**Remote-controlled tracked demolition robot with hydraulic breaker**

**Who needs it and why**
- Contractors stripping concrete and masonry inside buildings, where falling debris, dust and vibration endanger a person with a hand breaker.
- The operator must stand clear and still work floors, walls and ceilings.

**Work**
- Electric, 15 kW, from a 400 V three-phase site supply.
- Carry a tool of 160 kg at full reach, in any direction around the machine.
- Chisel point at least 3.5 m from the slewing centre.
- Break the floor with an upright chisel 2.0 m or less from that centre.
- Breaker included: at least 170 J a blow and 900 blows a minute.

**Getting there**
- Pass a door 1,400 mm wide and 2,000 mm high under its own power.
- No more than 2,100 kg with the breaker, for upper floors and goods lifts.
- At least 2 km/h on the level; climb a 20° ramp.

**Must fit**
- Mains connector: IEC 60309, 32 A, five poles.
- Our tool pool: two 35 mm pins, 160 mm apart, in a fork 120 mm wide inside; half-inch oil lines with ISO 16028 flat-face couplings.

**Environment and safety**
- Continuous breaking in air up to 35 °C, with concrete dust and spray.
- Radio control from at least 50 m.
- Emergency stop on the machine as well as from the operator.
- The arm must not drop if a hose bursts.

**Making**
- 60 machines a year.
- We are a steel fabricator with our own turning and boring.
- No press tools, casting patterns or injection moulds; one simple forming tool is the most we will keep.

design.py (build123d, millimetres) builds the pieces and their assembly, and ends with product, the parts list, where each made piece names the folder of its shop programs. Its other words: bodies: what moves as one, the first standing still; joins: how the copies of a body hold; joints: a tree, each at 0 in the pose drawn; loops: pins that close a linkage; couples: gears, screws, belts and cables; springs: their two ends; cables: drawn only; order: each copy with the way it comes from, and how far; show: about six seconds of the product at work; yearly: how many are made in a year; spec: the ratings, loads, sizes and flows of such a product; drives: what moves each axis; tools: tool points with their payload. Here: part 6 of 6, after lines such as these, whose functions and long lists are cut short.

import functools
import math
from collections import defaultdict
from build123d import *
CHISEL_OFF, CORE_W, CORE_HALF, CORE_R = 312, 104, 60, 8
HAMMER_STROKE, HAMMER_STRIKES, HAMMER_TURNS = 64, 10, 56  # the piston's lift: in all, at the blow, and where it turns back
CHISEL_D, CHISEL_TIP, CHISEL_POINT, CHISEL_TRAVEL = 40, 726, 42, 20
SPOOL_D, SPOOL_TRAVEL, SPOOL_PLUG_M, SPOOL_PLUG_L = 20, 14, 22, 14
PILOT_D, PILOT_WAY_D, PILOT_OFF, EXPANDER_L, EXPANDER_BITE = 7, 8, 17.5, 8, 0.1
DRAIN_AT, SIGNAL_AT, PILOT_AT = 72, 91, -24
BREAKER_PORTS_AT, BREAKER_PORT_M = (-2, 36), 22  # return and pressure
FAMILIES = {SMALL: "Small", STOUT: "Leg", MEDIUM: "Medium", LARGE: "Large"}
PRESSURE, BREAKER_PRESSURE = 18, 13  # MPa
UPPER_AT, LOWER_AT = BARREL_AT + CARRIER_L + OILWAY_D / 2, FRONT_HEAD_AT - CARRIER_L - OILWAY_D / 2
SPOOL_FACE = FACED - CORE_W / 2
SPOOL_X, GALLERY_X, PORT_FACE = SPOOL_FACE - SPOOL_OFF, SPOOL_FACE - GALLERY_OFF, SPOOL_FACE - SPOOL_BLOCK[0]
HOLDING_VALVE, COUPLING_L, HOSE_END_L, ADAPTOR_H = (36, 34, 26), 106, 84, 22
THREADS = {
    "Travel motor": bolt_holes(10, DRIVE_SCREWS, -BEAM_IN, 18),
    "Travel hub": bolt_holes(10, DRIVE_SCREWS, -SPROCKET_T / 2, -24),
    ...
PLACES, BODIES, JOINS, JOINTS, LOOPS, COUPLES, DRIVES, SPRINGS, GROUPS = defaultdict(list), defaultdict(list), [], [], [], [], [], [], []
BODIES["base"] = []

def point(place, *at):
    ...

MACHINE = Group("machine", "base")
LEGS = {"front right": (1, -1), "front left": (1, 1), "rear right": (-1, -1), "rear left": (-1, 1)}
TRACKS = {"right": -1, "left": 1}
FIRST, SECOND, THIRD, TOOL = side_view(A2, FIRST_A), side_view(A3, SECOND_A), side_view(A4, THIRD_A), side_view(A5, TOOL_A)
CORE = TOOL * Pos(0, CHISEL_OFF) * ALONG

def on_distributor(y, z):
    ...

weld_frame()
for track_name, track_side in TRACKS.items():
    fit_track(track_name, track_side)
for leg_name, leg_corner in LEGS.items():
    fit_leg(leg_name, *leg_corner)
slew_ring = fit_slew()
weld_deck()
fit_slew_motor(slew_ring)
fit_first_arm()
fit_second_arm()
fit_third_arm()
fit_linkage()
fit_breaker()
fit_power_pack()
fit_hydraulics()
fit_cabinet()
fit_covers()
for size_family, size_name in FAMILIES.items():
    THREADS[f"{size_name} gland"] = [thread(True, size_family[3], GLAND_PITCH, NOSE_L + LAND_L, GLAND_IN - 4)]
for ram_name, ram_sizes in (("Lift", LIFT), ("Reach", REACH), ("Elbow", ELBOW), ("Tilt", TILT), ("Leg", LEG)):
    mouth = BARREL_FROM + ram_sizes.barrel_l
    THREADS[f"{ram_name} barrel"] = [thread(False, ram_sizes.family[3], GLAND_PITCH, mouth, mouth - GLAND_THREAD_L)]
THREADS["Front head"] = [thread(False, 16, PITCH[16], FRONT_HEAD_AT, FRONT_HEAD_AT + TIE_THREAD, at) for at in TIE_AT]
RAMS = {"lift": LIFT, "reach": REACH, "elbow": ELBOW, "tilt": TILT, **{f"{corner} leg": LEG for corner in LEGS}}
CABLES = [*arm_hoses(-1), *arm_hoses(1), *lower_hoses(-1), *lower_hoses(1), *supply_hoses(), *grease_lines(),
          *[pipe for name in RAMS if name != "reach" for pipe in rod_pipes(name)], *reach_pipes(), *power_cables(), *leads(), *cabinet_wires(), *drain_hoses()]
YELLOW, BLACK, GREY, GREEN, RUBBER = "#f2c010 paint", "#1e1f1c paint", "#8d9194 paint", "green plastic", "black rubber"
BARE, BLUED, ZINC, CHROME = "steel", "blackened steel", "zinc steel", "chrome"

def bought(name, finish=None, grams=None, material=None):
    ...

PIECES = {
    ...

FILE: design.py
    "Large wiper": bought("wiper 45 x 53 x 4", RUBBER, 2, "rubber NBR"),
    "Large O-ring": bought("O-ring 74.6 x 3", RUBBER, 2, "rubber NBR"),
    "Large back-up ring": bought("split back-up ring 80 x 75.2 x 1.5", "white plastic", 1.5, "PTFE"),
    "Large piston seal": bought("piston seal 80 x 72 x 6", RUBBER, 7, "rubber NBR"),
    "Large guide ring": bought("split guide tape 80 x 77 x 8", "brown plastic", 5, "PTFE"),
    "Upper hammer seal": bought("polyurethane breaker cup seal 53 x 61 x 6", RUBBER, 5, "TPU"),
    "Lower hammer seal": bought("polyurethane breaker cup seal 54 x 62 x 6", RUBBER, 5, "TPU"),
    "Upper step seal": bought("step seal for a 53 rod, PTFE and bronze, 15 m/s", "brown plastic", 3, "PTFE"),
    "Lower step seal": bought("step seal for a 54 rod, PTFE and bronze, 15 m/s", "brown plastic", 3, "PTFE"),
    "Upper step O-ring": bought("O-ring 55.5 x 3", RUBBER, 2, "rubber NBR"),
    "Lower step O-ring": bought("O-ring 56.5 x 3", RUBBER, 2, "rubber NBR"),
    "Carrier O-ring": bought("O-ring 66.6 x 3", RUBBER, 2, "rubber NBR"),
    "Gas O-ring": bought("O-ring 73 x 3", RUBBER, 2, "rubber NBR"),
    "Oilway O-ring": bought("O-ring 15 x 2.5", RUBBER, 0.3, "rubber NBR"),
    "Pilot O-ring": bought("O-ring 7 x 2.5", RUBBER, 0.2, "rubber NBR"),
    "Piston O-ring": bought("O-ring 19.6 x 2", RUBBER, 0.3, "rubber NBR"),
    "Gas valve": bought("nitrogen charging valve M14x1.5", YELLOW, 70, "steel"),
    "Chisel greaser": bought("chisel grease adaptor with check valve M14x1.5", YELLOW, 190, "steel"),
    "Spool plug": bought("hexagon plug DIN 910 M22x1.5", ZINC, 85, "steel"),
    "Breaker adaptor": bought("hose adaptor M22x1.5 to half inch", ZINC, 95, "steel"),
    "Rubber track": bought("rubber track 200 x 72 x 36, steel cords", RUBBER, 36000, "rubber NR"),
    "Travel motor": bought("hydraulic travel motor with planetary gear 37:1, 1.4 kNm, with brake valve and parking brake", BLACK, 14000, "ductile iron"),
    "Travel hub": bought("hydraulic travel motor with planetary gear 37:1, 1.4 kNm, with brake valve and parking brake", BLACK, 7000, "ductile iron"),
    "Grease ram": bought("track adjuster, grease ram with spring guide and tie rod", BLACK, 5500, "steel"),
    "Grease valve": bought("track adjuster fill and bleed valve M14x1.5", ZINC, 45, "steel"),
    "Leg manifold": bought("selector manifold, four solenoids 24 V 20 W", GREY, 7500, "aluminium 6061-T6"),
    "Slew outer ring": bought("four-point ball slewing bearing 400, sealed, 100 teeth of module 5", BLUED, 27000, "alloy steel 42CrMo4"),
    "Slew inner ring": bought("four-point ball slewing bearing 400, sealed, 100 teeth of module 5", BLUED, 25000, "alloy steel 42CrMo4"),
    "Swivel body": bought("oil swivel, seven passages, with six-way slip ring", BLACK, 10000, "ductile iron"),
    "Swivel spindle": bought("oil swivel, seven passages, with six-way slip ring", BLACK, 9000, "steel"),
    "Slew motor": bought("orbital hydraulic motor 315 cm3, 740 Nm, with crossover valves and spring brake", BLACK, 15000, "cast iron"),
    "Slew motor shaft": bought("orbital hydraulic motor 315 cm3, 740 Nm, with crossover valves and spring brake", BARE, 1300, "steel"),
    "Motor": bought("induction motor 160 M B35, two poles, 400 V 15 kW 27 A", "#35618f paint", 74000, "aluminium A380"),
    "Motor shaft": bought("induction motor 160 M B35, two poles, 400 V 15 kW 27 A", BARE, 24000, "steel"),
    "Bell housing": bought("bell housing 350 to SAE B", "aluminium", 6000, "aluminium A380"),
    "Coupling": bought("jaw coupling size 42, bores 42 and 25, with clamping hubs", BLUED, 4000, "steel"),
    "Pump": bought("load-sensing piston pump 21 cm3, 61 L/min, 18 MPa", GREY, 12000, "cast iron"),
    "Pump shaft": bought("load-sensing piston pump 21 cm3, 61 L/min, 18 MPa", BARE, 2100, "steel"),
    "Motor mount": bought("rubber-metal mount 60 x 60, M12 stud and nut", RUBBER, 330, "rubber NR"),
    "Buffer": bought("rubber-metal mount 30 x 25, M8 stud and nut", RUBBER, 45, "rubber NR"),
    "Bumper": bought("polyurethane stop buffer 60 x 18, M10 stud", YELLOW, 110, "TPU"),
    "Valve block": bought("load-sensing proportional valve block, nine sections, coils 24 V 14 W", GREY, 29000, "cast iron"),
    "Oil cooler": bought("oil cooler 0.16 kW/K with guarded fan 24 V 150 W", BLUED, 9000, "aluminium 3003-H14"),
    "Return filter": bought("tank-top return filter 10 micron, 80 L/min, with blockage switch", "aluminium", 1400, "aluminium A380"),
    "Breather": bought("filler breather M36x2", "black plastic", 150, "PA6-GF30"),
    "Strainer": bought("flanged suction pipe 42 with strainer, for a 38 hose", ZINC, 1600, "steel"),
    "Level switch": bought("oil level and temperature switch 24 V, M20x1.5", "brass", 200, "brass C360"),
    "Earth lug": bought("ring lug DIN 46234, M6, 6 mm2, tinned", ZINC, 2, "copper"),
    "Toothed washer": bought("toothed lock washer DIN 6798 A, M6", ZINC, 0.4, "steel"),
    "Nut M6": bought("ISO4032 M6"),
    "Nut M16": bought("ISO4032 M16"),
    "DIN rail": bought("mounting rail EN 60715 35 x 7.5", ZINC, 75, "steel"),
    "Circuit breaker": bought("circuit breaker and isolator, three poles 400 V 32 A, rail clip", "light grey plastic", 380, "PA6 V0"),
    "Contactor": bought("contactor 400 V 25 A, coil 24 V, rail clip", "light grey plastic", 530, "PA6 V0"),
    "Interlock": bought("mechanical star-delta interlock with two break contacts, rail clip", "light grey plastic", 60, "PA6 V0"),
    "Overload relay": bought("overload relay 400 V 12 to 18 A, rail clip", "light grey plastic", 200, "PA6 V0"),
    "Phase monitor": bought("phase monitor 400 V, rail clip", "light grey plastic", 130, "PA6 V0"),
    "Safety relay": bought("two-channel safety relay 24 V 16 A, rail clip", "light grey plastic", 190, "PA6 V0"),
    "Power supply": bought("power supply 400 V to 24 V 25 A, rail clip", "light grey plastic", 1500, "PA6 V0"),
    "Radio receiver": bought("radio receiver 24 V, 100 m, with stop relays, rail clip", "light grey plastic", 260, "PA6 V0"),
    "Standoff": bought("spacer bolt M3 x 10, male and female", "brass", 2, "brass C360"),
    "Cable gland": bought("cable gland M25x1.5", "black plastic", 18, "PA6"),
    "Earth gland": bought("cable gland M12x1.5", "black plastic", 4, "PA6"),
    "Work lamp": bought("flush work lamp LED 24 V 18 W, with plug", "#8a7a55 plastic", 300, "aluminium A380"),
    "Lamp glass": bought("flush work lamp LED 24 V 18 W, with plug", "#d9d6bd plastic", 35, "PC"),
    "Beacon base": bought("beacon 24 V 20 W with clear dome and wire guard", CHROME, 700, "PA6-GF30"),
    "Beacon guard": bought("beacon 24 V 20 W with clear dome and wire guard", CHROME, 250, "steel"),
    "Beacon dome": bought("beacon 24 V 20 W with clear dome and wire guard", "clear", 380, "PC"),
    "Aerial": bought("stub aerial 433 MHz, M10x1", "black plastic", 45, "TPU"),
    "Stop button": bought("emergency stop button 24 V 6 A, two channels, M22x1", "red plastic", 60, "PA6"),
    "Mains inlet": bought("angled appliance inlet IEC 60309 400 V 32 A, five poles", "red plastic", 260, "PA6 V0"),
    "Inlet box": bought("gasketed terminal box for a panel inlet, IP67, insulating", "light grey plastic", 190, "PC V0"),
    "Bolt M12x30": bought("ISO4017 M12x30"),
    "Bolt M16x170": bought("ISO4017 M16x170", YELLOW),
    "Bolt M16x30": bought("ISO4017 M16x30", YELLOW),
    "Button screw M4x6": bought("ISO7380 M4x6", BLUED),
    "Button screw M6x16": bought("ISO7380 M6x16", BLUED),
    "Button screw M8x12": bought("ISO7380 M8x12", BLUED),
    "Button screw M8x16": bought("ISO7380 M8x16", BLUED),
    "Hood screw": bought("ISO7380 M8x12", YELLOW),
    "Cover sleeve": bought("compression limiter for M8, 8.4 x 11 x 4", ZINC, 1.2, "steel"),
    "Screw M10x100": bought("ISO4762 M10x100"),
    "Screw M10x30": bought("ISO4762 M10x30"),
    "Screw M10x35": bought("ISO4762 M10x35"),
    "Screw M10x40": bought("ISO4762 M10x40"),
    "Screw M12x35": bought("ISO4762 M12x35"),
    "Screw M12x45": bought("ISO4762 M12x45"),
    "Screw M12x65": bought("ISO4762 M12x65"),
    "Screw M16x180": bought("ISO4762 M16x180"),
    "Screw M16x50": bought("ISO4762 M16x50"),
    "Screw M3x6": bought("ISO4762 M3x6"),
    "Screw M4x5": bought("ISO4762 M4x5"),
    "Screw M5x16": bought("ISO4762 M5x16"),
    "Screw M5x20": bought("ISO4762 M5x20"),
    "Screw M6x16": bought("ISO4762 M6x16"),
    "Screw M6x20": bought("ISO4762 M6x20"),
    "Screw M6x35": bought("ISO4762 M6x35", BLUED),
    "Screw M8x16": bought("ISO4762 M8x16"),
    "Screw M8x20": bought("ISO4762 M8x20"),
    "Screw M8x35": bought("ISO4762 M8x35"),
    "Screw M8x50": bought("ISO4762 M8x50"),
    "Screw M8x80": bought("ISO4762 M8x80"),
}
for unit_name, unit_threads in THREADS.items():
    PIECES[unit_name]["threads"] = unit_threads
for ring_name in [f"{size} {kind} ring" for size in FAMILIES.values() for kind in ("guide", "back-up")] + ["Upper step seal", "Lower step seal"]:
    PIECES[ring_name]["flexible"] = True


def strokes(**turns):
    """The travel of each named cylinder that turns its link by so many degrees."""
    return {f"{name} stroke": round(RAMS[name].length(turn) - RAMS[name].length(0), 2) for name, turn in turns.items()}


LEGS_UP, TRACK_JOINTS = strokes(**{f"{corner} leg": 60 for corner in LEGS}), [f"{side} track" for side in TRACKS]
SHOW = [{"move": LEGS_UP, "seconds": 0.8},
        {"move": dict.fromkeys(TRACK_JOINTS, -180), "seconds": 0.8},
        {"move": dict.fromkeys(LEGS_UP, 0), "seconds": 0.8},
        {"move": {"slew": -20, **strokes(lift=-19.6, elbow=10, tilt=-11.4)}, "seconds": 1.2},
        {"move": {**strokes(lift=-20.1), "chisel": CHISEL_TRAVEL, "blow": HAMMER_STRIKES, "spool": -SPOOL_TRAVEL}, "seconds": 0.2},
        *[{"move": {"blow": lift, "spool": thrown}, "seconds": 0.12} for lift, thrown in ((HAMMER_TURNS, 0), (HAMMER_STRIKES, -SPOOL_TRAVEL)) * 3],
        {"move": {"chisel": 0, "blow": 0, "spool": 0, "slew": 25, **strokes(lift=-25, reach=35, elbow=75, tilt=-110)}, "seconds": 1.4},
        {"move": {"slew": 0, **strokes(lift=0, reach=0, elbow=0, tilt=0)}, "seconds": 1.2}]
OIL_OUT, OIL_IN = (point(on_distributor(0, z), 0, 0, ADAPTOR_H - 4) for z in BREAKER_PORTS_AT)
ABOVE_COLLAR, BEHIND_SPOOL = point(CORE, SPOOL_FACE + 8, 0, UPPER_AT), point(CORE, SPOOL_X, PILOT_OFF, PILOT_AT)


def oil(start, end, opened, shut):
    return {"of": "hydraulic oil", "bar": 10 * BREAKER_PRESSURE, "in": start, "out": end, "open": opened, "shut": shut}


product = {
    "name": "Tracked demolition robot, 15 kW, with hydraulic breaker",
    "yearly": 60,
    "pieces": PIECES,
    "bodies": dict(BODIES),
    "joins": JOINS,
    "joints": JOINTS,
    "loops": LOOPS,
    "couples": COUPLES,
    "springs": SPRINGS,
    "drives": DRIVES,
    "tools": [{"on": "Tool holder-1", "at": point(TOOL, 100, CHISEL_OFF / 2, 0), "payload_kg": 80}],  # over the breaker's own mass: a tool of 160 kg
    "cables": CABLES,
    "order": GROUPS + MACHINE.steps,
    "show": SHOW,
    "spec": {"grams": 1630000 + 80000,
             "volts": 400, "watts": 15000,
             "loads": [{"in": f"{kind} barrel-1", "bar": 10 * PRESSURE} for kind in ("Lift", "Reach")],
             "flows": [oil(OIL_IN, ABOVE_COLLAR, {"spool": 0}, {"spool": -SPOOL_TRAVEL}),
                       oil(ABOVE_COLLAR, OIL_OUT, {"spool": -SPOOL_TRAVEL}, {"spool": 0}),
                       oil(OIL_IN, BEHIND_SPOOL, {"blow": HAMMER_TURNS + 4}, {"blow": HAMMER_STRIKES}),
                       oil(BEHIND_SPOOL, OIL_OUT, {"blow": HAMMER_STRIKES}, {"blow": HAMMER_TURNS})]},
}
